Subject: High-voltage steering servo for our large-scale buggies

Hello,

Our hobby brand wants a standard-size, high-voltage, coreless digital RC servo under its own name. It steers cars that are driven outdoors through rain, mud and dust, and we expect to sell 30,000 a year.

At 7.4 V it must give 3.43 N m (35 kg cm) at stall and turn at 545°/s. It must hold 0.85 N m for as long as the driver likes in air of 25 °C, which is 4.3 kg on a 20 mm horn. We need at least 115° of commanded travel, and no more than 1° of lost motion at the horn. A wheel jammed against a kerb must not burn it out.

It drops into the usual tray: a cut-out of 41 x 20.5 mm and four fixing points on 48 x 10 mm, with 4.5 mm holes for the rubbers. The horn fits a 25-tooth spline of 5.9 mm and is held by an M3 screw. The lead leaves low at the shaft end and has the three-way 2.54 mm receiver socket. The supply is 6.0 to 8.4 V, and the pulse runs from 800 to 2200 µs.

Please stay under 70 g, under 45 mm from the base to the top of the shaft, and under 27 mm below the tray's fixing face. Owners change stripped gears themselves, so they must be able to reach them with a screwdriver and no soldering iron. We'd like our orange on the case, and a label that can be read from above.

We aim for a works cost of 28 dollars. The maker builds small geared drives under contract. Its finest gear hob is module 0.3, and it can't grind a bore under 3 mm.

Regards,
Product manager, car accessories

## Design

**35 kg cm in a case 20 mm wide**

The cut-out leaves me a body of about 40 x 20 mm, so I take 40.3 x 20.2. Two load cases rule the design. At stall the output carries 3.43 N m, which on a 20 mm horn is a pull of 172 N. For lasting work it carries 0.85 N m, and there heat matters more than strength.

A coreless motor of 16 x 19 mm gives 21 mN m at 7.7 A and runs at 25,000 rpm. It stands upright. Laid across the case, its 19 mm would leave 0.6 mm of wall a side, and it would need a right-angle stage. The speed allows a ratio of at most 25,000 / 91 = 275. The bridge passes 7.3 A, or 19.9 mN m, so at 64% efficiency the torque needs at least 3.43 / (0.0199 x 0.64) = 269. I settle on 272:1.

Three stages would need about 6.5:1 each. At module 0.4 the last wheel would then have 84 teeth and measure 34 mm. Four stages fit: 9:47, 13:47, 11:49 and 13:42. In a row their centre distances add up to 37.4 mm, so I fold the train. The first and third gears share a centre pin, and the motor and output axes end up 19.4 mm apart. The second gear stands on a small bridge over the motor pinion, inside the hollow of its own wheel.

The last wheel measures 17.2 mm over its tips, in a room 17.6 mm wide at its upper face. Its mesh carries 3.43 / 0.0084 = 408 N, so it gets module 0.4 and a 25° pressure angle. The other stages are module 0.3, the finest hob.

**Teeth for a kerb**

I estimate 2130 MPa on the output wheel's flanks at stall and 2320 MPa on the third wheel's. That calls for hardened steel, and a kerb's shock has still to be tested. Titanium would take about 3 g off the output gear, but 70 g leaves just enough room for steel, and 28 dollars leaves little for titanium. The output gear is stainless 420, moulded from metal powder with its spline, stop dog and D-hole. At this volume that saves most of the cutting, and it asks for 0.35° of draft. The bearing seats are then turned and the teeth hobbed, and hardening and grinding follow.

The third wheel and the three pinions of the compound gears are 16MnCr5, case-hardened. The first and second wheels are aluminium 7075, the second hard anodised. Each wheel is broached and pressed over the ground-down teeth of its pinion. The motor pinion is brass. Bores of 2.52 mm can't be ground here, so they are reamed and given a thin case of 0.1 mm.

The mesh pushes on the output gear with 408 / cos 25° = 450 N. Over the 8.3 mm between the bearings' middles that splits into 345 N below and 105 N above. An open 686 below is rated at 440 N static, and an MR106 above at 220 N. The centre pin is a bought hardened needle roller of 2.5 mm, for which I estimate 660 MPa in bending.

**Centres that a mould won't hold**

The last two meshes have 0.03 mm of backlash. In the last one, that is used up when the centres close by 0.03 / (2 tan 25°) = 0.032 mm. A moulded seat won't hold this. A fully milled metal case would, but it works against the price. So the gear deck and gear cover are moulded in PA6-GF30, and only their seats, the spot faces under the motor's screw heads and the register between them are finished on the mill, with the bush and bearing seats inside a position zone of 0.04 mm. Bottom cover and deck have necks 1.4 mm high that locate the case pieces, and four 2 x 28 mm tapping screws from below clamp the stack.

**Heat and mud**

At 1.5 A the winding loses about 2.2 W cold and 2.7 W hot. An all-plastic case would keep that in. The middle of the case is therefore an aluminium 6063 band, sawn from an extrusion, milled at both ends and anodised orange. Its pocket holds the motor over 11.4 mm of length, and silicone adhesive that conducts heat fills the 0.1 mm gap. At an estimated 22 K/W the winding settles near 85 °C.

At each case joint a 0.6 mm silicone cord lies in a 45° triangle with legs of 0.85 mm. The largest circle in it is 0.50 mm, so the cord is squeezed 17%. The lowest ring is moulded in one with the lead's grommet. The output ring has 0.63 mm of room for 0.8 mm of cord, a squeeze of 21%. Each case screw has its own small ring under the head.

**Knowing where the horn is**

A 5 kΩ potentiometer hangs under the deck on the output axis, and its shaft springs into the gear's D-hole. Its 220° cover the 200° between the stops. A magnetic sensor has no track to wear, but it adds a magnet and a chip to the cost.

The board lies under the potentiometer, beside the motor. It limits the current to 7.5 A and falls back to 1.5 A after one second of stall. Three 22 AWG cores leave through the grommet, two wires go to the motor, and three go to the potentiometer in loops at least 25 mm long, so that the board can be soldered outside the band.

**Putting it together**

Potentiometer and motor are screwed under the deck. The two upper case rings, the band and the board follow, and then the motor's wires are soldered. The first gear comes down 0.6 mm off its place and slides under the bridge's nose, and the centre pin goes through it. The second gear, output gear and third gear drop in from above in that order. Upper bearing, output ring and gear cover close the top, and the bottom cover, the label and the lead's socket follow. An owner takes out four screws and lifts the gear cover off the gears, with every wire left alone.

**Against the brief**

- Stall torque: to be tested. It needs 63% efficiency, and I expect 64 to 77%. The fuse that the board still needs raises the 63% a little, and may use up the margin at the low end.
- Speed: 25,000 rpm through 272:1 gives 552°/s, only 1% over the target, and friction in the train may take that. To be tested; if speed or stall torque falls short, the motor must change.
- Lasting torque, 4.3 kg at 20 mm: to be tested. 1.5 A gives 4.1 mN m at the motor, so 0.85 N m needs about 76%, near the top of my range. Friction helps when it only holds, at 0.85 / 272 = 3.1 mN m or less. Moving the load at under 76% needs more current and cooling.
- Travel: 130° commanded against 115°. Met.
- Lost motion: estimated at 0.8°, to be tested. Centres 0.04 mm too far apart can add 0.25° and break the 1°, so the last mesh's seats need a tighter position zone.
- Jammed wheel: the current limit is meant for it; to be tested. For one second the winding takes up to 7.5² x 0.96 = 54 W, so its peak temperature has to be worked out, and that second shortened if need be.
- Mass: I state 68 g. With steel gears the pieces add up to about 63 g, and the lead and the board's components may add 5 g, which is only just under 70 g. To be weighed.
- Height 40.9 mm of 45, and 24.2 mm of 27 below the fixing face. Both met.
- Tray: the body clears the cut-out by 0.35 mm at each end and 0.15 mm at each side, and the holes match. The soft grommet stands 5 mm out, so the lead end has to go in first, tilted.
- Spline (25 teeth, 5.9 mm), horn screw (M3), socket (three ways, 2.54 mm) and lead exit (shaft end, 5.8 mm up): met. Supply and pulse: the board is meant for them; to be tested.
- Rain, mud and dust: every opening has a seal. The grommet's hole is only the lead's own size, but the notch in the case squeezes the grommet from 2.9 to 2.6 mm in height. That takes 0.3 mm off the 1.3 mm of silicone over and under the lead, and presses it on; to be tested in water, mud and dust.
- Gear change: all gears but the motor pinion come out with a screwdriver and no soldering. A new output gear also needs a thin sleeve, which guides the output ring over its spline, so this is met only in part. I pack that sleeve with each spare output gear, which must come with its lower bearing pressed in. A stripped motor pinion means a new motor, which is glued into the band and soldered to the board. So I specify everything from the gear deck down, lead included, as one ready-soldered spare, to go on sale with the servo, and the owner moves the other gears over to it. Neither sleeve nor spare is in the model yet, and the brand has to be asked.
- Orange band on the case: met. Label on top: its print isn't drawn yet.
- Works cost: not costed. Moulded plastics, steel in place of titanium and local milling serve it; quotes have to show the 28 dollars.

The weak spots are these. A one-sided pull at stall on a 20 mm horn adds about 265 N to the upper bearing, which passes its 220 N, and it can bring the lower one right up to its 440 N. With the mesh's share the upper one can reach 370 N. At the lasting load it sees under 100 N, but stall stays open until a wider boss takes a larger bearing. The front case screws have only about 0.8 mm of plastic between their pilot holes and the output wheel's room, so repeated tightening has to be tried. If both seats of the last mesh err fully toward each other, only the play on the centre pin and in the bearings keeps it free, which the tighter zone must cure. The second wheel's aluminium flanks bear an estimated 980 MPa at stall, and 7075 starts to yield near 1.7 x 500 = 850 MPa. That wheel needs a wider face, or steel at about 1.8 g more, and its wear has to be tested. There is no fuse and no brake. If the bridge fails shorted, no current limit is left, and the motor or lead can catch fire. Before release the board's supply needs a fuse that passes one second of stall but not a lasting one; its rating has to be worked out, and its resistance costs a little torque.

design.py (build123d, millimetres) builds the pieces and their assembly, and ends with product, the parts list, where each made piece names the folder of its shop programs. Its other words: bodies: what moves as one, the first standing still; joins: how the copies of a body hold; joints: a tree, each at 0 in the pose drawn; flexible: thin and springy; stops: copies that meet at the end of a range; couples: gears, screws, belts and cables; cables: drawn only; order: each copy with the way it comes from, and how far; show: about six seconds of the product at work; in_place: wound, tied or threaded where it sits; yearly: how many are made in a year; spec: the ratings, loads, sizes and flows of such a product; drives: what moves each axis; tools: tool points with their payload; tolerances: datums, sizes and fits that matter, by piece. Part 1 of 2:

FILE: design.py
"""A standard-size, high-voltage, coreless digital RC servo of 35 kg cm."""
from math import acos, atan2, cos, pi, radians, sin, tan
from typing import NamedTuple

from build123d import *


# The case. Its four pieces, their seals and the grommet share one origin, under the middle of the base.
LENGTH, WIDTH, CORNER = 40.3, 20.2, 1.0
END, SIDE = LENGTH / 2, WIDTH / 2
BAND_LOW, BAND_HIGH, DECK_SEAM = 5.8, 20.2, 23.6
DRAFT, FINE_DRAFT, METAL_DRAFT = 1.0, 0.6, 0.35
SCREW_X, SCREW_Y = 17.2, 7.15
SCREW_HOLE, SCREW_PILOT, SCREW_BOSS, RUNNING_ROOM = 2.2, 1.6, 1.9, 0.25
SCREWS = [(i * SCREW_X, j * SCREW_Y) for i in (1, -1) for j in (1, -1)]

# The three case joints are alike. A closed ring is stretched round a moulded neck, which keeps a wall of 0.7 at the screws. The chamfer of the
# recess that goes over it is both its lead-in and its gland: the ring is squeezed 17% and fills 78% of the triangle
NECK_INSET, NECK_CORNER, LIP_INSET, LIP_HEIGHT = 1.15, 1.8, 2.15, 1.4
SEAM_LAND, RECESS_DEPTH, CORD = 0.3, LIP_HEIGHT + 0.1, 0.6
JOINT_PLAY, REGISTER_PLAY = 0.05, 0.02  # a side; the upper joint is the register that sets the gear cover's seats over the deck's

# Bottom cover
BASE_CHAMFER, HEAD_SEAT, HEAD_NOTCH = 0.9, 1.7, 2.2
BASE_FLOOR, NOTCH_WALL, NOTCH_ROOF = 1.1, 1.0, 3.2
RING_SEAT_D, RING_SEAT_DEPTH, RING_CORD = 3.3, 0.38, 0.5
POST_XS, POST_SIZE, POST_GAP = (3.0, 13.0), (1.3, 1.3), 0.2  # four posts catch the board in a knock
PAD_X, PAD_SIZE, PAD_THICK = 6.3, (7.0, 10.0), 3.2  # squeezed 31% under the capacitor, it holds the board up on its ledge

# Centre band
BAND_WALL, BAND_WEB, BAND_CORNER, HORN_X, BAND_FILLET = 1.5, 1.5, 1.4, -15.0, 0.6
LEDGE_RIB = (1.6, 0.8)  # four ribs stand over the bottom cover's posts, and their ends are the board's ledge

# Gear cover
TAB_LOW, TAB_HIGH, TAB_SPAN, TAB_CORNER = 24.2, 26.5, 54.0, 2.0
MOUNT_PITCH, MOUNT_D, MOUNT_SLOT = (48.0, 10.0), 4.5, 2.7  # standard servo mount, 48 x 10
RIB_WIDTH, RIB_PROFILE = 1.1, [(21.6, 28.6), (23.5, 27.1), (26.9, TAB_HIGH)]
ROOF, END_BOW, EDGE_RADIUS, CREASE_RADIUS = 35.65, 38.0, 2.0, 2.2
BEVEL_FOOT, BEVEL_TOP_X = 31.0, 16.7
SLOPE_TOP_X, SLOPE_STEP, SLOPE_FOOT = -12.4, 0.25, 32.9
LOUVRES, LOUVRE_WIDTH, LOUVRE_RISE = [(-14.9, 7.0), (-16.3, 5.4), (-17.7, 4.4)], 0.7, 0.2  # x and length
SHOULDER_Y, SHOULDER_DEPTH, SHOULDER_END, TAB_EDGE, TAB_BLEND = 7.7, 0.35, 14.0, 0.2, 0.5
POD_CENTRE, POD_D, POD_CORNER, POD_SETBACK = (-18.6, 9.4), 13.4, 0.9, 0.5
POD_LOW, POD_TILT, POD_BEVEL, POD_EDGE = 33.5, 20.0, 48.0, 0.4
BOSS_RADII, BOSS_BOW, BOSS_CORNER, BOSS_BLEND = (6.0, 6.6), 14.0, 4.5, 0.5
BOSS_TOP, BOSS_EDGE, BOSS_DRAFT, SHAFT_HOLE = 37.2, 0.35, 8.0, 6.2
LABEL_X, LABEL_SIZE, LABEL_CORNER, LABEL_SEAT, LABEL_THICK = -4.0, (15.0, 11.4), 1.0, 35.95, 0.1
COVER_WALL, BOSS_LEVEL, PILOT_TOP, BUSH_WALL, SPINE_WIDTH = 1.2, 33.3, 30.6, 1.6, 4.0
SEAL_SEAT_D, SEAL_SEAT_TOP, SEAL_CORD, SEAL_MOUTH_ANGLE = 7.25, 36.65, 0.8, 30

# Gear deck
DECK_UNDER, DECK_FLOOR, DECK_SHOULDER_D, DECK_RIB = 20.5, 22.6, 7.8, 1.6
BRIDGE_D, BRIDGE_NOSE_D, BRIDGE_TOP, BRIDGE_ROOF = 6.6, 4.4, 26.55, 24.15  # it carries the second gear's lower bush over the motor pinion
FIRST_SLIDE = 0.6  # the first gear comes down so far off its place, and slides under the bridge's nose


class Gear(NamedTuple):
    """An involute spur gear; its addendum is in modules."""
    module: float
    teeth: int
    shift: float
    backlash: float
    addendum: float = 1.0
    pressure_angle: float = 20

    @property
    def pitch_r(self):
        return self.module * self.teeth / 2

    @property
    def tip_r(self):
        return self.pitch_r + self.module * (self.addendum + self.shift)

    @property
    def root_r(self):
        return self.pitch_r - self.module * (1.25 - self.shift)


# Four spur stages, 47/9 x 47/13 x 49/11 x 42/13 = 272 to 1. Teeth, bores and bearings together leave 0.8 degrees of play at the output
# MPa at stall, flank and root: output mesh 2130 and 740 (52 HRC), third wheel 2320 and 700 (58 HRC), second wheel 980 and 290 (hard anodised).
# At the lasting torque the flanks bear half of that, and the roots a quarter.
MOTOR_PINION, FIRST_WHEEL = Gear(0.3, 9, 0.45, 0.02, 0.9), Gear(0.3, 47, -0.45, 0.03)
FIRST_PINION, SECOND_WHEEL = Gear(0.3, 13, 0.55, 0.02, 0.9), Gear(0.3, 47, -0.55, 0.05)
SECOND_PINION, THIRD_WHEEL = Gear(0.3, 11, 0.45, 0.015, 0.95), Gear(0.3, 49, -0.45, 0.015)
THIRD_PINION, OUTPUT_WHEEL = Gear(0.4, 13, 0.5, 0.015, 0.95, 25), Gear(0.4, 42, -0.5, 0.015, 1.0, 25)
OUTPUT_X = 9.6
CENTRE_X = OUTPUT_X - OUTPUT_WHEEL.pitch_r - THIRD_PINION.pitch_r
FAR_X = CENTRE_X - THIRD_WHEEL.pitch_r - SECOND_PINION.pitch_r
MOTOR_X = CENTRE_X - FIRST_WHEEL.pitch_r - MOTOR_PINION.pitch_r

# Compound gears: each wheel is broached, and pressed over the ground-down teeth of its pinion
PIN_D, PIN_LENGTH, BORE_EDGE, PRESS, BREAK = 2.5, 13.8, 0.1, 0.02, 0.2  # the centre pin, a needle roller to DIN 5402, bends with 660 MPa at stall
GEAR_BORE = PIN_D + 0.02
FIRST_Z, FIRST_LENGTH, FIRST_FACE, FIRST_CHAMFER = 22.85, 2.95, 0.9, 0.3
SECOND_Z, SECOND_FACE, SECOND_PINION_Z, SECOND_LENGTH, SECOND_SEAT = 24.0, 1.5, 26.7, 6.35, 3.5
SPINDLE_BORE, SPINDLE_PLAY, SPINDLE_LENGTH = 2.0, 0.015, 1.65  # the second pinion is cut solid on its spindle, and runs in a bush at each end
BELL_D, BELL_HOLLOW_D, BELL_CEILING, BELL_HEIGHT, BELL_HUB_D = 10.0, 7.4, 2.8, 4.0, 7.0
THIRD_Z, THIRD_LENGTH, THIRD_FACE, THIRD_SEAT = FIRST_Z + FIRST_LENGTH, 7.25, 2.4, 2.55
FIRST_HUB, SECOND_HUB, THIRD_HUB = (4.3, 3.8), (3.7, 3.2), (5.7, 5.0)  # across the ground-down teeth, and the broach's pilot hole
MOTOR_PINION_Z, MOTOR_PINION_LENGTH, MOTOR_PINION_BORE = 21.8, 2.1, 1.45  # pressed over the knurl of the motor's shaft, which is drawn plain
PIN_BUSH_D, PIN_BUSH_BORE, SPINDLE_BUSH_D = 6.0, PIN_D + 0.01, 3.0  # at stall the centre pin's bushes press their nylon seats with 36 MPa at most
BUSH_LENGTH, BUSH_GRIP, END_FLOAT, SEAT_POSITION = 1.8, 0.03, 0.15, 0.04
LOWER_BUSH_Z, BRIDGE_BUSH_Z, UPPER_BUSH_Z = FIRST_Z - BUSH_LENGTH, SECOND_PINION_Z - BUSH_LENGTH, THIRD_Z + THIRD_LENGTH + END_FLOAT

# Output gear
SPLINE_TEETH, SPLINE_D, SPLINE_ROOT_D, SPLINE_LAND = 25, 5.9, 5.3, 0.16  # 25T servo spline
SPLINE_LOW, SPLINE_TOP, SPLINE_CHAMFER = 37.0, 40.9, 0.4
HORN_THREAD, HORN_THREAD_DEPTH, HORN_DRILL, HORN_DRILL_DEPTH, HORN_SINK_D = 3.0, 5.5, 2.5, 7.0, 3.6  # M3 horn screw
OUTPUT_Z, SKIRT_D, SKIRT_HEIGHT, OUTPUT_TOP, OUTPUT_NECK_D = 24.4, 15.2, 1.5, 5.85, 6.6  # heights from the skirt's lower edge
WEB_POCKET_R, WEB_POCKET_WIDTH, WEB_POCKET_DEPTH, WEB_POCKET_START = 5.4, 2.6, 0.8, 45
RELIEF_D, RELIEF_DEPTH = 11.4, 0.3
KEY_WIDTH, KEY_FLAT, KEY_CORNER, KEY_DEPTH, KEY_GRIP = 3.3, 0.8, 0.2, 2.0, 0.06  # a D-hole: the potentiometer's shaft enters one way only
DOG_R, DOG_HALF_ANGLE, DOG_TOP, DOG_CHAMFER = 7.6, 9, 33.0, 0.5  # the end stop; at stall it presses a lug's flat of 2.4 x 2.5 with 90 MPa
LUG_LOW, LUG_SIZE = 30.5, (7.0, 5.0)
TRAVEL, COMMANDED = 100, 65  # degrees each way, to the stops and under the pulse


class Bearing(NamedTuple):
    """A ball bearing's sizes, with the outside of its inner ring and the bore of its outer one."""
    bore: float
    d: float
    width: float
    inner_d: float
    outer_bore: float


# At stall the last mesh puts 345 N on the lower bearing (static rating 440 N) and 105 N on the upper (220 N), the largest that the boss takes.
LOWER_BEARING, UPPER_BEARING = Bearing(6.0, 13.0, 3.5, 8.0, 11.2), Bearing(6.0, 10.0, 2.5, 7.1, 8.9)  # 686 and MR106, open
OUTPUT_SEAT_D, DECK_JOURNAL_D = LOWER_BEARING.d - 0.012, LOWER_BEARING.bore - 0.015  # a light press in the gear (N6), and a slip fit on the deck
JOURNAL_D, COVER_SEAT_D = UPPER_BEARING.bore - 0.006, UPPER_BEARING.d + 0.01  # it slides on the gear (g5) and into the cover
UPPER_BEARING_Z, LEAD_IN = 33.2, 0.3
COVER_SEAT_TOP = UPPER_BEARING_Z + UPPER_BEARING.width + END_FLOAT

# The journal ends in a lead-in for the output seal, at the angle of ISO 3601-2. It rises 0.18 for a squeeze of 0.17, and the spline's teeth run out into it
SEAL_LEAD_ANGLE, SEAL_LEAD_LENGTH, SEAL_LEAD_ROUND, SPLINE_RUN_OUT = 20, 0.5, 0.5, 35
SEAL_LEAD_D = JOURNAL_D - 2 * SEAL_LEAD_LENGTH * tan(radians(SEAL_LEAD_ANGLE))

# Motor, potentiometer and board
MOTOR_D, MOTOR_LENGTH, MOTOR_CAP_D, MOTOR_CAP_HEIGHT = 16.0, 19.0, 13.6, 2.0
MOTOR_POCKET_D = MOTOR_D + 0.2  # heat-conducting adhesive fills the gap, so that the band is the motor's heat sink
MOTOR_SHAFT_D, MOTOR_PILOT_D, MOTOR_SCREW_Y, MOTOR_TAG = 1.5, 4.0, 5.5, (6.6, 2.9, 0.8)
MOTOR_SCREWS = [(MOTOR_X, s * MOTOR_SCREW_Y) for s in (1, -1)]
PILOT_SEAT_D, PILOT_SEAT_DEPTH, PINION_ROOM_D = MOTOR_PILOT_D + 0.01, 1.2, 3.8
SMALL_SCREW_D, SMALL_SCREW_LENGTH, SMALL_SCREW_HOLE, SMALL_SCREW_PILOT = 1.6, 4.0, 1.8, 1.28
MOTOR_SCREW_HEAD, MOTOR_THREAD_DEPTH, SPOT_FACE_D = (3.2, 1.3), 2.6, 3.5
MOTOR_SCREW_Z = SECOND_Z - RUNNING_ROOM - MOTOR_SCREW_HEAD[1]  # spot faces, cut with the bushes' seats, keep the heads clear of the second wheel
POT_D, POT_HEIGHT, POT_BUSH_D, POT_BUSH_HEIGHT = 11.0, 4.5, 5.0, 1.4
POT_SHAFT_D, POT_SLIT, POT_SLIT_Y = 3.0, (0.4, 5.0), -0.3
POT_EAR_R, POT_EAR_TURNS, POT_EAR_D, POT_EAR_THICK = 7.2, (0, 200), 3.2, 0.8  # the ears aren't opposite, so it fits one way only
POT_TAG_X, POT_PITCH, POT_LOOP_Y = -3.5, 1.9, 6.7
POT_EARS = [(POT_EAR_R * cos(radians(turn)), POT_EAR_R * sin(radians(turn))) for turn in POT_EAR_TURNS]
POT_SCREWS, POT_SCREW_LENGTH, POT_EAR_Z = [(OUTPUT_X + x, y) for x, y in POT_EARS], 5.0, DECK_UNDER - 2.4
BOARD_XS, BOARD_WIDTH, BOARD_Z, BOARD_THICK, BOARD_CORNER, BOARD_NOTCH = (0.0, 18.4), 16.8, 11.0, 1.0, 1.7, 1.25
BOARD_LEDGE = BOARD_Z + BOARD_THICK
CASE_SCREW_D, CASE_SCREW_LENGTH, MOTOR_WIRE_D, POT_WIRE_D = 2.0, 28.0, 0.9, 0.6
POWER_HOLE, SENSOR_HOLE = 1.0, 0.6
MOTOR_PADS = [(1.9, s * MOTOR_TAG[1]) for s in (1, -1)]
LEAD_PADS = [(12.2, k * 2.2) for k in (-1, 0, 1)]  # ground, supply, pulse
POT_PADS = [(16.3, k * POT_PITCH) for k in (-1, 0, 1)]  # ground, wiper, 4 V

# Grommet, lead and socket
CORE_D, CORE_WEB = 1.6, 0.7  # the lead is one flat ribbon, whose cores are drawn as three round cables
GROMMET_FLANGE, GROMMET_FLANGE_THICK, GROMMET_ROOT, GROMMET_TIP, GROMMET_END = (7.8, 3.6), 1.7, (6.6, 3.0), (6.0, 2.7), 25.2
GROMMET_NOTCH, GROMMET_SQUEEZE, GROMMET_INNER = (6.0, 2.6), 0.15, (17.1, 18.0)
SOCKET_SIZE, SOCKET_PITCH, SOCKET_BEVEL, SOCKET_AT, SOCKET_TURN = (14.0, 7.9, 2.7), 2.54, 0.7, (22.1, -24.2, 3.15), (18, -30)  # JR servo socket
TIE_AT, TIE_BEARING, TIE_WIDTH, TIE_THICK = (2.6, -23.0, 0), 21, 2.0, 0.15
TIE_KNOT, TIE_TAILS = (0, -4.4, 6.6), (10.0, 3.5)
TIE_LOOP = [(-0.8, 0), (5.8, 0), (0.4, 8.2), (-5.2, 7.4), (-3.0, 1.9)]  # its corners across the hank
# The way of the lead's middle core: x, y, z, then the bearing and slope from it to the orange core.
LEAD_WAY = [
    (27.7, 0.1, 5.7, 100, -8), (30.7, -1.5, 4.3, 112, -22), (32.9, -5.7, 3.0, 113, -40), (32.8, -11.2, 2.4, 111, -55), (29.8, -15.4, 2.4, 111, -80),
    (23.5, -17.7, 2.3, -69, -55), (13.4, -18.8, 1.5, -69, -22), (-0.1, -21.9, 0.9, -69, -3), (-10.0, -25.9, 1.2, -69, -12), (-18.8, -27.5, 1.4, -69, -22),
    (-25.1, -28.8, 2.6, -69, -28), (-27.9, -30.2, 5.0, -69, -32), (-26.8, -29.9, 7.4, -69, -32), (-21.7, -29.5, 8.9, -69, -32), (-15.0, -28.7, 9.1, -69, -32),
    (-6.9, -27.1, 8.1, -69, -25), (2.1, -25.2, 6.6, -69, -14), (8.5, -23.6, 6.8, -69, -10), (13.6, -22.1, 8.8, -69, -10), (20.0, -21.3, 13.5, -69, -12),
    (25.6, -20.2, 16.6, -69, -14), (30.1, -18.0, 16.8, -69, -14), (33.2, -16.3, 14.5, -69, -12), (34.1, -15.9, 10.9, -69, -8), (32.6, -16.7, 7.6, -69, -5),
    (28.9, -18.4, 5.6, -69, -4), (22.4, -20.0, 5.0, -69, -4), (13.1, -22.0, 5.0, -69, -6), (2.8, -24.1, 4.9, -69, -10), (-8.0, -26.0, 5.7, -69, -22),
    (-16.6, -27.3, 6.2, -69, -30), (-22.6, -28.4, 6.2, -69, -32), (-25.6, -29.7, 5.8, -69, -32), (-25.2, -30.0, 4.6, -69, -32), (-22.2, -28.8, 3.5, -69, -28),
    (-16.3, -27.6, 3.1, -69, -22), (-8.1, -25.9, 2.8, -69, -12), (2.3, -23.5, 2.7, -69, -2), (8.5, -23.4, 2.8, -69, 12), (15.6, -24.6, 3.1, -70, 26),
]

ON_BASE = (Align.CENTER, Align.CENTER, Align.MIN)


def level(z):
    return Plane.XY.offset(z)


def drafted(plan, start, end, angle=DRAFT):
    """A plan extruded from one height to another; it narrows on the way by its draft."""
    way = 1 if end > start else -1
    with BuildPart() as prisms:
        for face in plan.faces():
            with BuildPart() as prism:
                extrude(level(start) * face, abs(end - start), dir=(0, 0, way))
                draft(prism.faces().filter_by(lambda f: f.bounding_box().size.Z > 0.01), Plane((0, 0, start), z_dir=(0, 0, way)), angle)
    return prisms.part


def discs(d, places):
    with BuildSketch() as circles:
        with Locations(*places):
            Circle(d / 2)
    return circles.sketch


def outline(inset=0.0):
    """The case's plan, or a line of its joints that lies so far inside it."""
    with BuildSketch() as plan:
        RectangleRounded(LENGTH - 2 * inset, WIDTH - 2 * inset, NECK_CORNER + NECK_INSET - inset if inset else CORNER)
    return plan.sketch


def neck(seam, way):
    """The neck that stands on a seam, upward (1) or downward (-1)."""
    with BuildPart() as lip:
        extrude(level(seam) * outline(NECK_INSET), LIP_HEIGHT, dir=(0, 0, way))
    return lip.part


def recess(seam, way, play):
    """The room for a neck, with the chamfer that squeezes its ring."""
    with BuildPart() as hollow:
        extrude(level(seam) * outline(NECK_INSET - play), RECESS_DEPTH, dir=(0, 0, way))
        add(drafted(outline(SEAM_LAND), seam, seam + way * NECK_INSET, 45))
    return hollow.part


def corner_blocks(radius):
    """Four blocks that fill the case's corners round the screws."""
    with BuildSketch() as blocks:
        with Locations(*[(x + 3 * x / SCREW_X, y + 3 * y / SCREW_Y) for x, y in SCREWS]):
            RectangleRounded(6 + 2 * radius, 6 + 2 * radius, radius)
    return blocks.sketch


def room(inset, radius):
    """The plan of a room inside the case, clear of the corner blocks."""
    with BuildSketch() as plan:
        Rectangle(LENGTH - 2 * inset, WIDTH - 2 * inset)
        add(corner_blocks(radius), mode=Mode.SUBTRACT)
        fillet(plan.vertices().filter_by(lambda v: abs(v.X) > END - inset - 0.01 or abs(v.Y) > SIDE - inset - 0.01), 0.3)
    return plan.sketch


def polar(r, angle):
    return r * cos(angle), r * sin(angle)


def teeth(gear):
    """An involute gear's section, with a tooth on +x and fully rounded roots."""
    slant = radians(gear.pressure_angle)
    base = gear.pitch_r * cos(slant)
    half_at_base = (gear.module * (pi / 2 + 2 * gear.shift * tan(slant)) - gear.backlash) / (2 * gear.pitch_r) + tan(slant) - slant
    foot = max(base, gear.root_r + gear.module * 0.25)
    flank = [(r, half_at_base - tan(acos(base / r)) + acos(base / r)) for r in (foot, 0.6 * foot + 0.4 * gear.tip_r, gear.tip_r)]
    step = 2 * pi / gear.teeth
    edges = []
    for middle in (k * step for k in range(gear.teeth)):
        rising, falling = [polar(r, middle - a) for r, a in flank], [polar(r, middle + a) for r, a in flank[::-1]]
        crest = rising[-1], polar(gear.tip_r, middle), falling[0]
        root = falling[-1], polar(gear.root_r, middle + step / 2), polar(foot, middle + step - flank[0][1])
        edges += [Edge.make_three_point_arc(*arc) for arc in (rising, crest, falling, root)]
    return Face(Wire(edges))


def turned(points):
    """A solid of revolution about z, from the (radius, z) corners of its half section."""
    with BuildPart() as solid:
        with BuildSketch(Plane.XZ):
            with BuildLine():
                Polyline(*points, close=True)
            make_face()
        revolve(axis=Axis.Z)
    return solid.part


def seat(d, mouth, floor, edge=LEAD_IN, angle=45):
    """The room for a bush, pilot, bearing or seal, with a lead-in at its mouth."""
    way = 1 if floor > mouth else -1
    return turned([(0, mouth), (d / 2 + edge, mouth), (d / 2, mouth + way * edge / tan(radians(angle))), (d / 2, floor), (0, floor)])


def make_bottom_cover():
    top = BAND_LOW + LIP_HEIGHT
    with BuildPart() as cover:
        add(drafted(outline(), BAND_LOW, 0, FINE_DRAFT))
        chamfer(cover.edges().group_by(Axis.Z)[0], BASE_CHAMFER)
        add(neck(BAND_LOW, 1))
        add(drafted(corner_blocks(HEAD_NOTCH), 0, HEAD_SEAT), mode=Mode.SUBTRACT)
        add(drafted(room(LIP_INSET, SCREW_BOSS), top, NOTCH_ROOF, FINE_DRAFT), mode=Mode.SUBTRACT)
        add(drafted(room(LIP_INSET, HEAD_NOTCH + NOTCH_WALL), top, BASE_FLOOR, FINE_DRAFT), mode=Mode.SUBTRACT)
        add(drafted(discs(MOTOR_D + 2 * BREAK, [(MOTOR_X, 0)]), top, NOTCH_ROOF, FINE_DRAFT), mode=Mode.SUBTRACT)
        with BuildSketch(mode=Mode.PRIVATE) as posts:
            with Locations(*[(x, s * (BOARD_WIDTH - POST_SIZE[1]) / 2) for x in POST_XS for s in (1, -1)]):
                Rectangle(*POST_SIZE)
        add(drafted(posts.sketch, BASE_FLOOR, BOARD_Z - POST_GAP, FINE_DRAFT))
        extrude(level(HEAD_SEAT) * discs(RING_SEAT_D, SCREWS), RING_SEAT_DEPTH, mode=Mode.SUBTRACT)
        extrude(level(HEAD_SEAT) * discs(SCREW_HOLE, SCREWS), top - HEAD_SEAT, mode=Mode.SUBTRACT)
        with BuildSketch(level(BAND_LOW - GROMMET_NOTCH[1] / 2)):
            with Locations((END, 0)):
                Rectangle(5, GROMMET_NOTCH[0])
        extrude(amount=GROMMET_NOTCH[1] / 2 + LIP_HEIGHT, mode=Mode.SUBTRACT)
    return cover.part


def ledge_ribs():
    with BuildSketch() as ribs:
        with Locations(*[(x, s * (SIDE - BAND_WALL)) for x in POST_XS for s in (1, -1)]):
            RectangleRounded(LEDGE_RIB[0], 2 * LEDGE_RIB[1], 0.5)
    return ribs.sketch


def band_section():
    """The extrusion: a board chamber with four ribs, and a motor pocket that is open to a slot for the rear screws."""
    front, rear, width = END - BAND_WALL, BAND_WALL - END, WIDTH - 2 * BAND_WALL
    with BuildSketch() as chamber:
        with Locations(((front + MOTOR_X) / 2, 0)):
            Rectangle(front - MOTOR_X, width)
        with Locations((MOTOR_X, 0)):
            Circle(MOTOR_POCKET_D / 2 + BAND_WEB, mode=Mode.SUBTRACT)
        fillet(chamber.vertices().filter_by(lambda v: v.X < 0), BAND_FILLET)
        fillet(chamber.vertices().group_by(Axis.X)[-1], BAND_CORNER)
        add(ledge_ribs(), mode=Mode.SUBTRACT)
    with BuildSketch() as pocket:
        with Locations(((rear + HORN_X) / 2, 0)):
            RectangleRounded(HORN_X - rear, width, BAND_CORNER)
        with Locations((MOTOR_X, 0)):
            Circle(MOTOR_POCKET_D / 2 - 0.2)
        fillet(pocket.vertices().filter_by(lambda v: abs(v.X - HORN_X) < 0.01 and abs(v.Y) < SCREW_Y - 1), 0.4)
    with BuildSketch() as section:
        add(outline())
        add([chamber.sketch, pocket.sketch], mode=Mode.SUBTRACT)
    return section.sketch


def make_centre_band():
    with BuildPart() as band:
        extrude(level(BAND_LOW) * band_section(), BAND_HIGH - BAND_LOW)
        extrude(level(BAND_LOW) * discs(MOTOR_POCKET_D, [(MOTOR_X, 0)]), BAND_HIGH - BAND_LOW, mode=Mode.SUBTRACT)
        add([recess(BAND_LOW, 1, JOINT_PLAY), recess(BAND_HIGH, -1, JOINT_PLAY)], mode=Mode.SUBTRACT)
        with Locations((sum(POST_XS) / 2, 0, BAND_LOW)):
            Box(POST_XS[1] - POST_XS[0] + 2 * LEDGE_RIB[0], WIDTH - 2 * BAND_WALL, BOARD_LEDGE - BAND_LOW, align=ON_BASE, mode=Mode.SUBTRACT)
        with Locations((END, 0, BAND_LOW)):
            Box(5, *GROMMET_NOTCH, mode=Mode.SUBTRACT)
    return band.part


def first_wheel_room():
    """Where the first wheel runs, and where it comes down before it slides under the bridge's nose."""
    with BuildPart() as way:
        with BuildSketch(mode=Mode.PRIVATE) as plan:
            with Locations((CENTRE_X + (FIRST_SLIDE - 0.1) / 2, 0)):
                SlotCenterToCenter(FIRST_SLIDE - 0.1, 2 * (FIRST_WHEEL.tip_r + RUNNING_ROOM))
        add(drafted(plan.sketch, BRIDGE_TOP, DECK_FLOOR, FINE_DRAFT))
        add(drafted(discs(BRIDGE_NOSE_D, [(FAR_X, 0)]), BRIDGE_ROOF, BRIDGE_TOP, FINE_DRAFT), mode=Mode.SUBTRACT)
    return way.part


def make_gear_deck():
    top, low, crown = DECK_SEAM + LIP_HEIGHT, BAND_HIGH - LIP_HEIGHT, OUTPUT_Z + LOWER_BEARING.width
    with BuildSketch() as rib:
        with Locations((OUTPUT_X, 0)):
            Rectangle(DECK_RIB, WIDTH - LIP_INSET - NECK_INSET)
    with BuildPart() as uprights:
        add(Pos(OUTPUT_X, 0) * turned([(0, DECK_FLOOR), (DECK_SHOULDER_D / 2 + 0.1, DECK_FLOOR), (DECK_SHOULDER_D / 2, OUTPUT_Z), (DECK_JOURNAL_D / 2, OUTPUT_Z),
                                       (DECK_JOURNAL_D / 2, crown - LEAD_IN), (DECK_JOURNAL_D / 2 - LEAD_IN, crown), (0, crown)]))
        add(drafted(rib.sketch, DECK_FLOOR, OUTPUT_Z - LEAD_IN))
        add(drafted(discs(BRIDGE_D, [(FAR_X, 0)]), DECK_FLOOR, BRIDGE_TOP))
        add(first_wheel_room(), mode=Mode.SUBTRACT)

    with BuildPart() as deck:
        add(drafted(outline(), BAND_HIGH, DECK_SEAM, FINE_DRAFT))
        add([neck(DECK_SEAM, 1), neck(BAND_HIGH, -1)])
        add(drafted(room(LIP_INSET, SCREW_BOSS), top, DECK_FLOOR), mode=Mode.SUBTRACT)
        add(drafted(room(LIP_INSET, SCREW_BOSS), low, DECK_UNDER), mode=Mode.SUBTRACT)
        add(drafted(discs(MOTOR_D + 2 * BREAK, [(MOTOR_X, 0)]), low, DECK_UNDER), mode=Mode.SUBTRACT)

        # The bridge, and the lower bearing's journal, ribbed to both sides and hollow for the potentiometer's shaft
        add(uprights.part)
        shaft_r, step = POT_SHAFT_D / 2 + 0.15, DECK_UNDER + POT_BUSH_HEIGHT + 0.2
        add(Pos(OUTPUT_X, 0) * seat(POT_BUSH_D + 0.06, DECK_UNDER, step), mode=Mode.SUBTRACT)
        add(Pos(OUTPUT_X, 0) * turned([(0, step), (shaft_r + 0.08, step), (shaft_r, crown), (0, crown)]), mode=Mode.SUBTRACT)
        add(drafted(discs(POT_EAR_D, POT_SCREWS), DECK_UNDER, POT_EAR_Z))
        add(drafted(discs(SMALL_SCREW_PILOT, POT_SCREWS), POT_EAR_Z, DECK_FLOOR, FINE_DRAFT), mode=Mode.SUBTRACT)

        # The seats of the motor and of both bushes, and the screw holes
        add(Pos(MOTOR_X, 0) * seat(PILOT_SEAT_D, DECK_UNDER, DECK_UNDER + PILOT_SEAT_DEPTH), mode=Mode.SUBTRACT)
        extrude(level(DECK_UNDER) * discs(PINION_ROOM_D, [(MOTOR_X, 0)]), BRIDGE_ROOF - DECK_UNDER, mode=Mode.SUBTRACT)
        add(Pos(FAR_X, 0) * seat(SPINDLE_BUSH_D - BUSH_GRIP, BRIDGE_TOP, BRIDGE_BUSH_Z, BORE_EDGE), mode=Mode.SUBTRACT)
        add(Pos(CENTRE_X, 0) * seat(PIN_BUSH_D - BUSH_GRIP, DECK_FLOOR, LOWER_BUSH_Z, BORE_EDGE), mode=Mode.SUBTRACT)
        extrude(level(DECK_UNDER) * discs(SMALL_SCREW_HOLE, MOTOR_SCREWS), DECK_FLOOR - DECK_UNDER, mode=Mode.SUBTRACT)
        extrude(level(MOTOR_SCREW_Z) * discs(SPOT_FACE_D, MOTOR_SCREWS), DECK_FLOOR - MOTOR_SCREW_Z, mode=Mode.SUBTRACT)
        extrude(level(low) * discs(SCREW_HOLE, SCREWS), top - low, mode=Mode.SUBTRACT)
    return deck.part


def hood_plan(inset=0.0):
    """The gear cover's plan above the tabs: straight sides and bowed ends."""
    with BuildSketch() as plan:
        Rectangle(TAB_SPAN, WIDTH - 2 * inset)
        for s in (1, -1):
            with Locations(Pos(s * (END - END_BOW), 0) * Rot(Z=90)):
                Circle(END_BOW - inset, mode=Mode.INTERSECT)
    return plan.sketch


def hood(inset=0.0):
    """The gear cover's hood, or with an inset the room inside it: a bevel at the output end and a slope at the rear."""
    top, bow_axis = ROOF - inset, Axis((END - END_BOW, 0, 0), (0, 0, 1))
    bevel = atan2(ROOF - BEVEL_FOOT, END - BEVEL_TOP_X)
    slope = atan2(ROOF - SLOPE_STEP - SLOPE_FOOT, END + SLOPE_TOP_X)
    with BuildPart() as solid:
        add(drafted(hood_plan(inset), TAB_LOW, top))
        with BuildSketch(Plane.XZ):
            x = BEVEL_TOP_X - inset / sin(bevel)
            Polygon((x, ROOF), (x + 6, ROOF - 6 * tan(bevel)), (x + 6, ROOF), align=None)
        revolve(axis=bow_axis, mode=Mode.SUBTRACT)
        with BuildSketch(Plane.XZ):
            z = ROOF - SLOPE_STEP - inset / cos(slope)
            Polygon((SLOPE_TOP_X + 2, z + 2 * tan(slope)), (SLOPE_TOP_X - 9, z + 2), (SLOPE_TOP_X - 9, z - 9 * tan(slope)), align=None)
        extrude(amount=WIDTH, both=True, mode=Mode.SUBTRACT)
        fillet(solid.edges().filter_by(lambda e: e.center().Z > TAB_HIGH and e.bounding_box().size.Y > SIDE), CREASE_RADIUS - inset)
        fillet(solid.edges().filter_by(lambda e: e.center().Z > TAB_LOW + 0.1 and e.bounding_box().size.Y < 1 and abs(e.center().Y) > SIDE / 2), EDGE_RADIUS - inset)
    return solid.part


def pod():
    """The rounded lump on the hood's far rear corner, over a case screw."""
    with BuildPart() as lump:
        with BuildSketch(mode=Mode.PRIVATE) as plan:
            add(Pos(X=POD_SETBACK) * hood_plan())
            fillet(plan.vertices(), POD_CORNER)
        add(drafted(plan.sketch, TAB_LOW, BOSS_TOP))
        add(drafted(discs(POD_D, [POD_CENTRE]), TAB_LOW + 1, BOSS_TOP, BOSS_DRAFT), mode=Mode.INTERSECT)
        split(bisect_by=Plane((*POD_CENTRE, POD_LOW), z_dir=(-sin(radians(POD_TILT)), 0, cos(radians(POD_TILT)))), keep=Keep.BOTTOM)
        fillet(lump.faces().sort_by(Axis.Z)[-1].edges(), POD_EDGE)
        split(bisect_by=Plane((0, SIDE, POD_LOW - POD_EDGE), z_dir=(0, cos(radians(POD_BEVEL)), sin(radians(POD_BEVEL)))), keep=Keep.BOTTOM)
    return lump.part


def shoulder():
    """The shallow rebate along the roof's far edge, which fades out toward the output end."""
    rise = SHOULDER_DEPTH / (SHOULDER_END - SLOPE_TOP_X)
    with BuildPart() as rebate:
        with BuildSketch(Plane.YZ.offset(SLOPE_TOP_X - 2)):
            Polygon((SHOULDER_Y - 1, ROOF + 0.7), (SHOULDER_Y + 0.5, ROOF - SHOULDER_DEPTH), (SIDE + 1, ROOF - SHOULDER_DEPTH - 0.3), (SIDE + 1, ROOF + 0.7), align=None)
        extrude(amount=END - SLOPE_TOP_X + 2, dir=(1, 0, rise))
    return rebate.part


def output_boss():
    """Four bowed sides with round corners, blended into the roof."""
    foot = ROOF - 0.05
    with BuildSketch() as plan:
        Rectangle(3 * BOSS_RADII[0], 3 * BOSS_RADII[1])
        for turn in (0, 90, 180, 270):
            with Locations(Rot(Z=turn) * Pos(BOSS_RADII[turn // 90 % 2] - BOSS_BOW, 0) * Rot(Z=180)):
                Circle(BOSS_BOW, mode=Mode.INTERSECT)
        fillet(plan.vertices(), BOSS_CORNER)
    with BuildPart() as boss:
        add(drafted(plan.sketch, foot, BOSS_TOP, BOSS_DRAFT))
        fillet(boss.faces().sort_by(Axis.Z)[-1].edges(), BOSS_EDGE)
        extrude(level(foot) * discs(WIDTH, [(0, 0)]), -0.5)
        fillet(boss.edges().filter_by(lambda e: abs(e.center().Z - foot) < 0.01 and e.length < WIDTH), BOSS_BLEND)
        extrude(boss.faces().filter_by(Plane.XY).sort_by(Axis.Z)[1], -0.5, mode=Mode.SUBTRACT)
    return Pos(OUTPUT_X, 0) * boss.part


def stop_lugs():
    """Two solid blocks between roof and side wall, clear of the third wheel; the output gear's dog meets one flat on at each end of the travel."""
    with BuildSketch() as lugs:
        for s in (1, -1):
            with Locations(Pos(OUTPUT_X, 0) * Rot(Z=s * (TRAVEL + DOG_HALF_ANGLE))):
                with Locations((UPPER_BEARING.d / 2 + 0.1 + LUG_SIZE[0] / 2, s * LUG_SIZE[1] / 2)):
                    Rectangle(*LUG_SIZE)
        with Locations((CENTRE_X, 0)):
            Circle(THIRD_WHEEL.tip_r + RUNNING_ROOM, mode=Mode.SUBTRACT)
    return drafted(lugs.sketch, ROOF, LUG_LOW, FINE_DRAFT)


def make_gear_cover():
    with BuildPart() as screw_blocks:
        add(drafted(corner_blocks(SCREW_BOSS + 0.1), ROOF, DECK_SEAM, FINE_DRAFT))
        add(drafted(discs(2 * (OUTPUT_WHEEL.tip_r + RUNNING_ROOM), [(OUTPUT_X, 0)]), DECK_SEAM, LUG_LOW + 0.1, FINE_DRAFT), mode=Mode.SUBTRACT)

    with BuildPart() as inside:
        add(hood(COVER_WALL))
        add(screw_blocks.part, mode=Mode.SUBTRACT)
        with BuildSketch(mode=Mode.PRIVATE) as bosses:
            for x, r in ((OUTPUT_X, UPPER_BEARING.d / 2 + COVER_WALL), (CENTRE_X, PIN_BUSH_D / 2 + BUSH_WALL), (FAR_X, SPINDLE_BUSH_D / 2 + BUSH_WALL)):
                with Locations((x, 0)):
                    Circle(r)
            with Locations(((OUTPUT_X + FAR_X) / 2, 0)):
                Rectangle(OUTPUT_X - FAR_X, SPINE_WIDTH)
        add(drafted(bosses.sketch, ROOF, BOSS_LEVEL), mode=Mode.SUBTRACT)
        add(stop_lugs(), mode=Mode.SUBTRACT)

    with BuildPart() as cover:
        add(hood())
        rebate, lump = shoulder(), pod()
        add([rebate, mirror(rebate, Plane.XZ, mode=Mode.PRIVATE)], mode=Mode.SUBTRACT)
        add([lump, mirror(lump, Plane.XZ, mode=Mode.PRIVATE)])
        extrude(level(DECK_SEAM) * outline(), TAB_LOW - DECK_SEAM)

        # Mounting tabs with their slotted holes, ribs and blends
        with BuildSketch(mode=Mode.PRIVATE) as tabs:
            RectangleRounded(TAB_SPAN, WIDTH, TAB_CORNER)
            with GridLocations(*MOUNT_PITCH, 2, 2):
                Circle(MOUNT_D / 2, mode=Mode.SUBTRACT)
            with GridLocations(TAB_SPAN, MOUNT_PITCH[1], 2, 2):
                Rectangle(MOUNT_D, MOUNT_SLOT, mode=Mode.SUBTRACT)
        with BuildPart() as plate:
            add(drafted(tabs.sketch, TAB_LOW, TAB_HIGH))
            fillet(plate.faces().sort_by(Axis.Z)[-1].edges(), TAB_EDGE)
        with BuildPart(mode=Mode.PRIVATE) as rib:
            with BuildSketch(Plane.XZ):
                Polygon((END - 1, RIB_PROFILE[0][1]), (END - 1, TAB_HIGH - 0.5), (RIB_PROFILE[-1][0], TAB_HIGH - 0.5), *RIB_PROFILE[::-1], align=None)
            extrude(amount=RIB_WIDTH / 2, both=True)
            fillet(rib.edges().filter_by(lambda e: e.center().Z > TAB_HIGH and e.bounding_box().size.X > 1), TAB_EDGE)
        with BuildPart(mode=Mode.PRIVATE) as cove:
            with BuildSketch(Plane.XZ):
                with Locations((END - 0.1, TAB_HIGH - 0.03)):
                    Rectangle(2 * TAB_BLEND, 2 * TAB_BLEND)
                    with Locations((TAB_BLEND, TAB_BLEND)):
                        Circle(TAB_BLEND, mode=Mode.SUBTRACT)
            revolve(axis=Axis((END - END_BOW, 0, 0), (0, 0, 1)))
            with Locations((END, 0, TAB_HIGH)):
                Box(10, WIDTH - EDGE_RADIUS, 2, mode=Mode.INTERSECT)
        add([rib.part, cove.part, Rot(Z=180) * rib.part, Rot(Z=180) * cove.part])

        # Label seat, louvres on the rear slope, and the output boss
        with BuildSketch(level(ROOF - 0.5)):
            with Locations((LABEL_X, 0)):
                RectangleRounded(LABEL_SIZE[0] + 0.4, LABEL_SIZE[1] + 0.4, LABEL_CORNER + 0.2)
        extrude(amount=LABEL_SEAT - ROOF + 0.5, taper=BOSS_DRAFT)
        fall = (ROOF - SLOPE_STEP - SLOPE_FOOT) / (END + SLOPE_TOP_X)
        for x, length in LOUVRES:
            with Locations((x, 0, ROOF - SLOPE_STEP + (x - SLOPE_TOP_X) * fall)):
                Box(LOUVRE_WIDTH, length, 2 * LOUVRE_RISE)
        add(output_boss())

        # The gear room, the joint's recess, and the seats of bearing, seal, bushes and screws
        add(inside.part, mode=Mode.SUBTRACT)
        add(recess(DECK_SEAM, 1, REGISTER_PLAY), mode=Mode.SUBTRACT)
        add(Pos(OUTPUT_X, 0) * seat(COVER_SEAT_D, BOSS_LEVEL, COVER_SEAT_TOP, BORE_EDGE), mode=Mode.SUBTRACT)
        add(Pos(OUTPUT_X, 0) * seat(SEAL_SEAT_D, COVER_SEAT_TOP, SEAL_SEAT_TOP, BREAK, SEAL_MOUTH_ANGLE), mode=Mode.SUBTRACT)
        extrude(level(SEAL_SEAT_TOP) * discs(SHAFT_HOLE, [(OUTPUT_X, 0)]), BOSS_TOP - SEAL_SEAT_TOP, mode=Mode.SUBTRACT)
        for x, d in ((CENTRE_X, PIN_BUSH_D), (FAR_X, SPINDLE_BUSH_D)):
            add(Pos(x, 0) * seat(d - BUSH_GRIP, BOSS_LEVEL, UPPER_BUSH_Z + BUSH_LENGTH, BORE_EDGE), mode=Mode.SUBTRACT)
        add(drafted(discs(SCREW_PILOT + 0.05, SCREWS), DECK_SEAM + RECESS_DEPTH, PILOT_TOP, FINE_DRAFT), mode=Mode.SUBTRACT)
    return cover.part


def make_label():
    with BuildPart() as label:
        with BuildSketch():
            RectangleRounded(*LABEL_SIZE, LABEL_CORNER)
            with Locations((OUTPUT_X - LABEL_X, 0)):
                Circle(BOSS_RADII[0] + 0.6, mode=Mode.SUBTRACT)
        extrude(amount=LABEL_THICK)
    return label.part


def spline(low, high):
    """The horn's serration, with the draft of its mould."""
    step, land = 2 * pi / SPLINE_TEETH, SPLINE_LAND / SPLINE_D
    tooth = ((SPLINE_D / 2, -land), (SPLINE_D / 2, land), (SPLINE_ROOT_D / 2, step / 2 - land), (SPLINE_ROOT_D / 2, step / 2 + land))
    with BuildSketch() as section:
        Polygon(*[polar(r, k * step + a) for k in range(SPLINE_TEETH) for r, a in tooth], align=None)
    return drafted(section.sketch, low, high, METAL_DRAFT)


def key_hole():
    """The D-hole for the potentiometer's shaft, with a lead-in all round."""
    mouth, back = LOWER_BEARING.width + RELIEF_DEPTH, POT_SHAFT_D / 2
    with BuildSketch() as section:
        with Locations((0, (KEY_FLAT - back) / 2)):
            Rectangle(KEY_WIDTH, KEY_FLAT + back)
        fillet(section.vertices().group_by(Axis.Y)[0], back)
        fillet(section.vertices().group_by(Axis.Y)[-1], KEY_CORNER)
        flare = offset(section.sketch, LEAD_IN, mode=Mode.PRIVATE)
    with BuildPart() as hole:
        extrude(level(mouth) * section.sketch, KEY_DEPTH)
        add(drafted(flare, mouth, mouth + LEAD_IN + KEY_CORNER / 2, 45))
    return hole.part


def web_pocket():
    """It lightens the output wheel, all round but for the dog's land."""
    with BuildSketch() as pocket:
        with BuildLine(mode=Mode.PRIVATE):
            arc = CenterArc((0, 0), WEB_POCKET_R, WEB_POCKET_START, 360 - 2 * WEB_POCKET_START)
        SlotArc(arc, WEB_POCKET_WIDTH)
    return drafted(pocket.sketch, OUTPUT_TOP + 0.5, OUTPUT_TOP - WEB_POCKET_DEPTH)


def output_web():
    """What stands on the output wheel: the neck under the upper bearing, and the dog, whose two flanks are radial."""
    with BuildSketch() as sector:
        Polygon(*[polar(r, radians(s * DOG_HALF_ANGLE)) for r, s in ((2, -1), (DOG_R + 1, -1), (DOG_R + 1, 1), (2, 1))], align=None)
        Circle(DOG_R, mode=Mode.INTERSECT)
    with BuildPart() as web:
        add(drafted(sector.sketch, OUTPUT_TOP, DOG_TOP - OUTPUT_Z, METAL_DRAFT))
        chamfer(web.faces().sort_by(Axis.Z)[-1].edges().sort_by(Axis.X)[-1], DOG_CHAMFER)
        add(drafted(discs(OUTPUT_NECK_D, [(0, 0)]), OUTPUT_TOP, UPPER_BEARING_Z - OUTPUT_Z, METAL_DRAFT))
    return web.part


def journal_section():
    """Half the section of the journal that carries the upper bearing and the seal, with its rounded lead-in."""
    shoulder_z, collar, r = UPPER_BEARING_Z - OUTPUT_Z, SPLINE_LOW - OUTPUT_Z, JOURNAL_D / 2
    with BuildSketch() as section:
        Polygon((0, shoulder_z), (r, shoulder_z), (r, collar - SEAL_LEAD_LENGTH), (SEAL_LEAD_D / 2, collar), (0, collar), align=None)
        fillet(section.vertices().group_by(Axis.X)[-1].sort_by(Axis.Y)[-1], SEAL_LEAD_ROUND)
    return section.sketch

def make_output_gear():
    collar, top, lead_r, tip_r = SPLINE_LOW - OUTPUT_Z, SPLINE_TOP - OUTPUT_Z, SEAL_LEAD_D / 2, SPLINE_D / 2
    with BuildPart() as gear:
        add(spline(collar, top))
        add(turned([(tip_r - SPLINE_CHAMFER, top), (tip_r + 0.1, top - SPLINE_CHAMFER - 0.1), (tip_r + 0.1, top)]), mode=Mode.SUBTRACT)
        add(turned([(lead_r, collar), (lead_r + LEAD_IN, collar), (lead_r + LEAD_IN, collar + LEAD_IN / tan(radians(SPLINE_RUN_OUT)))]), mode=Mode.SUBTRACT)
        revolve(Plane.XZ * journal_section(), axis=Axis.Z)
        add(output_web())
        extrude(level(SKIRT_HEIGHT) * teeth(OUTPUT_WHEEL), OUTPUT_TOP - SKIRT_HEIGHT, dir=(0, 0, 1))
        Cylinder(SKIRT_D / 2, SKIRT_HEIGHT, align=ON_BASE)
        add(seat(OUTPUT_SEAT_D, 0, LOWER_BEARING.width), mode=Mode.SUBTRACT)
        Cylinder(RELIEF_D / 2, LOWER_BEARING.width + RELIEF_DEPTH, align=ON_BASE, mode=Mode.SUBTRACT)
        add([key_hole(), web_pocket()], mode=Mode.SUBTRACT)
        with Locations((0, 0, top)):
            CounterSinkHole(HORN_THREAD / 2, HORN_SINK_D / 2, HORN_THREAD_DEPTH, 90)
            Hole(HORN_DRILL / 2, HORN_DRILL_DEPTH)
    return gear.part


def chamfered_bore(d, length, edge):
    return turned([(0, 0), (d / 2 + edge, 0), (d / 2, edge), (d / 2, length - edge), (d / 2 + edge, length), (0, length)])


def pinion(gear, length, hub, seat_length):
    """A pinion whose teeth are ground down at the lower end as the wheel's seat."""
    seat_r = hub[0] / 2
    with BuildPart() as part:
        extrude(teeth(gear), length, dir=(0, 0, 1))
        add(turned([(seat_r - BREAK, 0), (seat_r, BREAK), (seat_r, seat_length), (gear.tip_r + 1, seat_length), (gear.tip_r + 1, 0)]), mode=Mode.SUBTRACT)
    return part.part


def spline_bore(gear, hub):
    """The broached bore that grips a pinion's ground-down teeth on their tips and flanks."""
    with BuildSketch() as bore:
        add(teeth(gear._replace(backlash=gear.backlash + PRESS / 2)))
        Circle((hub[0] - PRESS) / 2, mode=Mode.INTERSECT)
        Circle(hub[1] / 2)
    return bore.sketch


def make_first_pinion():
    """The upper ends of its teeth are chamfered, and clear the output wheel."""
    r = FIRST_PINION.tip_r
    with BuildPart() as part:
        add(pinion(FIRST_PINION, FIRST_LENGTH, FIRST_HUB, FIRST_FACE))
        add(turned([(r - FIRST_CHAMFER, FIRST_LENGTH), (r + 0.1, FIRST_LENGTH - FIRST_CHAMFER - 0.1), (r + 0.1, FIRST_LENGTH)]), mode=Mode.SUBTRACT)
        add(chamfered_bore(GEAR_BORE, FIRST_LENGTH, BORE_EDGE), mode=Mode.SUBTRACT)
    return part.part


def make_second_pinion():
    with BuildPart() as part:
        with Locations((0, 0, -SPINDLE_LENGTH)):
            Cylinder((SPINDLE_BORE - SPINDLE_PLAY) / 2, SECOND_LENGTH + 2 * SPINDLE_LENGTH, align=ON_BASE)
        chamfer(part.edges().filter_by(GeomType.CIRCLE), BREAK)
        add(pinion(SECOND_PINION, SECOND_LENGTH, SECOND_HUB, SECOND_SEAT))
    return part.part


def make_third_pinion():
    with BuildPart() as part:
        add(pinion(THIRD_PINION, THIRD_LENGTH, THIRD_HUB, THIRD_SEAT))
        add(chamfered_bore(GEAR_BORE, THIRD_LENGTH, BORE_EDGE), mode=Mode.SUBTRACT)
    return part.part


def make_first_wheel():
    with BuildPart() as wheel:
        extrude(teeth(FIRST_WHEEL), FIRST_FACE, dir=(0, 0, 1))
        extrude(spline_bore(FIRST_PINION, FIRST_HUB), FIRST_FACE, dir=(0, 0, 1), mode=Mode.SUBTRACT)
    return wheel.part


def make_second_wheel():
    """The stepped gear: its hollow goes over the deck's bridge."""
    top = SECOND_PINION_Z + SECOND_SEAT - SECOND_Z
    with BuildPart() as wheel:
        extrude(teeth(SECOND_WHEEL), SECOND_FACE, dir=(0, 0, 1))
        add(turned([(0, SECOND_FACE), (BELL_D / 2, SECOND_FACE), (BELL_D / 2, BELL_HEIGHT), (BELL_HUB_D / 2, BELL_HEIGHT), (BELL_HUB_D / 2, top), (0, top)]))
        Cylinder(BELL_HOLLOW_D / 2, BELL_CEILING, align=ON_BASE, mode=Mode.SUBTRACT)
        extrude(spline_bore(SECOND_PINION, SECOND_HUB), top, dir=(0, 0, 1), mode=Mode.SUBTRACT)
    return wheel.part


def make_third_wheel():
    with BuildPart() as wheel:
        extrude(teeth(THIRD_WHEEL), THIRD_FACE, dir=(0, 0, 1))
        extrude(spline_bore(THIRD_PINION, THIRD_HUB), THIRD_FACE, dir=(0, 0, 1), mode=Mode.SUBTRACT)
    return wheel.part


def make_motor_pinion():
    with BuildPart() as part:
        extrude(teeth(MOTOR_PINION), MOTOR_PINION_LENGTH, dir=(0, 0, 1))
        add(chamfered_bore(MOTOR_PINION_BORE, MOTOR_PINION_LENGTH, BORE_EDGE), mode=Mode.SUBTRACT)
    return part.part


def bush(d, bore):
    """Its outside is knurled."""
    with BuildPart() as ring:
        Cylinder(d / 2, BUSH_LENGTH, align=ON_BASE)
        Hole(bore / 2)
        chamfer(ring.edges().filter_by(GeomType.CIRCLE), BORE_EDGE)
    return ring.part


def make_pin_bush():
    return bush(PIN_BUSH_D, PIN_BUSH_BORE)


def make_spindle_bush():
    return bush(SPINDLE_BUSH_D, SPINDLE_BORE)


def make_control_board():
    with BuildPart() as board:
        with BuildSketch() as plan:
            with Locations((sum(BOARD_XS) / 2, 0)):
                Rectangle(BOARD_XS[1] - BOARD_XS[0], BOARD_WIDTH)
            add(corner_blocks(BOARD_NOTCH), mode=Mode.SUBTRACT)
            fillet(plan.vertices().filter_by(lambda v: v.X < BOARD_XS[0] + 0.01), BOARD_CORNER)
            add([discs(POWER_HOLE, LEAD_PADS + MOTOR_PADS), discs(SENSOR_HOLE, POT_PADS)], mode=Mode.SUBTRACT)
        extrude(amount=BOARD_THICK)
    return board.part


def make_insulating_pad():
    with BuildPart() as pad:
        with BuildSketch():
            RectangleRounded(*PAD_SIZE, 1.5)
        extrude(amount=PAD_THICK)
    return pad.part


def across(x):
    """A plane square to the lead, where it leaves the case."""
    return Plane.YZ.offset(x).shift_origin((x, 0, BAND_LOW))


def lead_hole(end):
    with BuildPart() as hole:
        with BuildSketch(across(GROMMET_INNER[0])):
            with GridLocations(CORE_D, 0, 3, 1):
                Circle(CORE_D / 2)
            Rectangle(2 * CORE_D, CORE_WEB)
        extrude(amount=end - GROMMET_INNER[0])
    return hole.part


def make_grommet():
    """It is moulded in one with the lowest joint's ring, so that this seal has no ends."""
    with BuildPart() as grommet:
        for low, high in (GROMMET_INNER, (END, END + GROMMET_FLANGE_THICK)):
            with BuildSketch(across(low)):
                RectangleRounded(*GROMMET_FLANGE, 0.5)
            extrude(amount=high - low)
        fillet(grommet.faces().sort_by(Axis.X)[-1].edges(), 0.3)
        with BuildSketch(across(GROMMET_INNER[1])):
            RectangleRounded(*(size + 2 * GROMMET_SQUEEZE for size in GROMMET_NOTCH), 0.3)
        extrude(amount=END - GROMMET_INNER[1])
        for x, size, corner in ((END + GROMMET_FLANGE_THICK, GROMMET_ROOT, 1.3), (GROMMET_END, GROMMET_TIP, 1.25)):
            with BuildSketch(across(x)):
                RectangleRounded(*size, corner)
        loft()
        add(Pos(Z=BAND_LOW + CORD / 2) * make_case_seal())
        add(lead_hole(GROMMET_END), mode=Mode.SUBTRACT)
    return grommet.part


def make_case_seal():
    """A thin O-ring, as it lies stretched round a neck."""
    path = outline(NECK_INSET - CORD / 2).wire()
    with BuildPart() as seal:
        with BuildSketch(Plane(path @ 0, z_dir=path % 0)):
            Circle(CORD / 2)
        sweep(path=path)
    return seal.part


def make_o_ring(bore, cord):
    with BuildPart() as ring:
        Torus((bore + cord) / 2, cord / 2)
    return ring.part


def make_inner_ring(bearing):
    with BuildPart() as ring:
        Cylinder(bearing.inner_d / 2, bearing.width, align=ON_BASE)
        Hole(bearing.bore / 2)
        chamfer(ring.edges().filter_by(GeomType.CIRCLE), 0.1)
    return ring.part


def make_outer_ring(bearing):
    # Balls and cage are drawn as a plain ring inside it
    cage_r, race_r, r, w = bearing.inner_d / 2 + 0.005, bearing.outer_bore / 2, bearing.d / 2, bearing.width
    return turned([(cage_r, 0.2), (race_r, 0.2), (race_r, 0), (r - BREAK, 0), (r, BREAK), (r, w - BREAK), (r - BREAK, w), (race_r, w), (race_r, w - 0.2), (cage_r, w - 0.2)])


def make_centre_pin():
    with BuildPart() as pin:
        Cylinder(PIN_D / 2, PIN_LENGTH, align=ON_BASE)
        chamfer(pin.edges().filter_by(GeomType.CIRCLE), BREAK)
    return pin.part


def make_screw(d, length, head_d, head_height, point):
    """A pan head with a cross recess; the point is a share of d."""
    tip_r = 0.1 * d if point > 0.5 else 0.38 * d
    with BuildPart() as screw:
        add(turned([(0, -length), (tip_r, -length), (d / 2, point * d - length), (d / 2, 0), (head_d / 2, 0), (head_d / 2, 0.5 * head_height), (head_d / 3, head_height), (0, head_height)]))
        with BuildSketch(level(head_height)):
            Rectangle(d, d / 4)
            Rectangle(d / 4, d)
        extrude(amount=-0.6 * head_height, mode=Mode.SUBTRACT)
    return screw.part


def make_motor():
    """Shell, front plate, tubular magnet on its bearing tube, and brush cap; the front face is at z = 0."""
    r, bore_r, cap_r, end = MOTOR_D / 2, MOTOR_SHAFT_D / 2 + 0.02, MOTOR_CAP_D / 2, -MOTOR_LENGTH
    crimp = end + MOTOR_CAP_HEIGHT
    with BuildPart() as motor:
        add(turned([(bore_r, 1), (MOTOR_PILOT_D / 2 - 0.2, 1), (MOTOR_PILOT_D / 2, 0.8), (MOTOR_PILOT_D / 2, 0), (r - 0.4, 0), (r, -0.4), (r, crimp + 0.4), (r - 0.4, crimp), (cap_r, crimp), (cap_r, end),
                    (0, end), (0, end + 0.7), (1.6, end + 0.7), (1.6, crimp + 0.6), (r - 0.8, crimp + 0.6), (r - 0.8, -2.8), (r - 1.8, -2.8), (r - 1.8, end + 4.5), (bore_r, end + 4.5)]))
        with Locations(*[(0, s * MOTOR_SCREW_Y) for s in (1, -1)]):
            Hole(SMALL_SCREW_D / 2, MOTOR_THREAD_DEPTH)
        with Locations(*[(MOTOR_TAG[0], s * MOTOR_TAG[1], end + MOTOR_TAG[2]) for s in (1, -1)]):
            Box(1.8, 1.2, 0.4)
    return motor.part


def make_motor_rotor():
    """Shaft, commutator and the cup winding that turns between magnet and shell."""
    r, shaft_r, end, tip = MOTOR_D / 2, MOTOR_SHAFT_D / 2, -MOTOR_LENGTH, MOTOR_PINION_Z + MOTOR_PINION_LENGTH - DECK_UNDER
    return turned([(0, tip), (shaft_r - 0.15, tip), (shaft_r, tip - 0.15), (shaft_r, end + 4.4), (r - 1.65, end + 4.4), (r - 1.65, -3.2), (r - 0.95, -3.2), (r - 0.95, end + 3.4), (1.3, end + 3.4), (1.3, end + 0.8), (0, end + 0.8)])


def make_potentiometer():
    """The deck's underside is at z = 0."""
    with BuildPart() as pot:
        add(turned([(0, -POT_HEIGHT), (POT_D / 2, -POT_HEIGHT), (POT_D / 2, -0.3), (POT_D / 2 - 0.3, -0.3), (POT_D / 2 - 0.3, -0.1), (POT_BUSH_D / 2, -0.1), (POT_BUSH_D / 2, POT_BUSH_HEIGHT), (POT_SHAFT_D / 2 + 0.02, POT_BUSH_HEIGHT),
                    (POT_SHAFT_D / 2 + 0.02, -1.5), (POT_D / 2 - 1, -1.5), (POT_D / 2 - 1, -3.1), (0, -3.1)]))
        with BuildSketch(level(POT_EAR_Z - DECK_UNDER)):
            for ear in POT_EARS:
                SlotCenterPoint((ear[0] / 2, ear[1] / 2), ear, POT_EAR_D)
            Circle(POT_D / 2 - 0.5, mode=Mode.SUBTRACT)
            add(discs(SMALL_SCREW_HOLE, POT_EARS), mode=Mode.SUBTRACT)
        extrude(amount=-POT_EAR_THICK)
        with Locations(*[(POT_TAG_X, y, -POT_HEIGHT - 0.7) for _, y in POT_PADS]):
            Box(0.4, 1.0, 1.4)
    return pot.part


def make_potentiometer_shaft():
    """With the wiper's disc. Its end has one flat and a slit; chamfers on both sides cam it shut, and it springs into the output gear without play."""
    step = OUTPUT_Z + LOWER_BEARING.width + 0.1 - DECK_UNDER
    r, tip, flat = POT_SHAFT_D / 2, step + KEY_DEPTH, KEY_FLAT + KEY_GRIP
    with BuildPart() as shaft:
        add(turned([(0, -3.05), (POT_D / 2 - 1.3, -3.05), (POT_D / 2 - 1.3, -1.55), (r, -1.55), (r, tip - 2 * LEAD_IN), (r - LEAD_IN, tip), (0, tip)]))
        with BuildSketch(Plane.YZ):
            Polygon((flat, step), (r, step), (r, tip), (flat - LEAD_IN, tip), (flat, tip - 2 * LEAD_IN), align=None)
        extrude(amount=r, both=True, mode=Mode.SUBTRACT)
        with Locations((0, POT_SLIT_Y, tip - POT_SLIT[1])):
            Box(POT_SHAFT_D, *POT_SLIT, align=ON_BASE, mode=Mode.SUBTRACT)
    return shaft.part
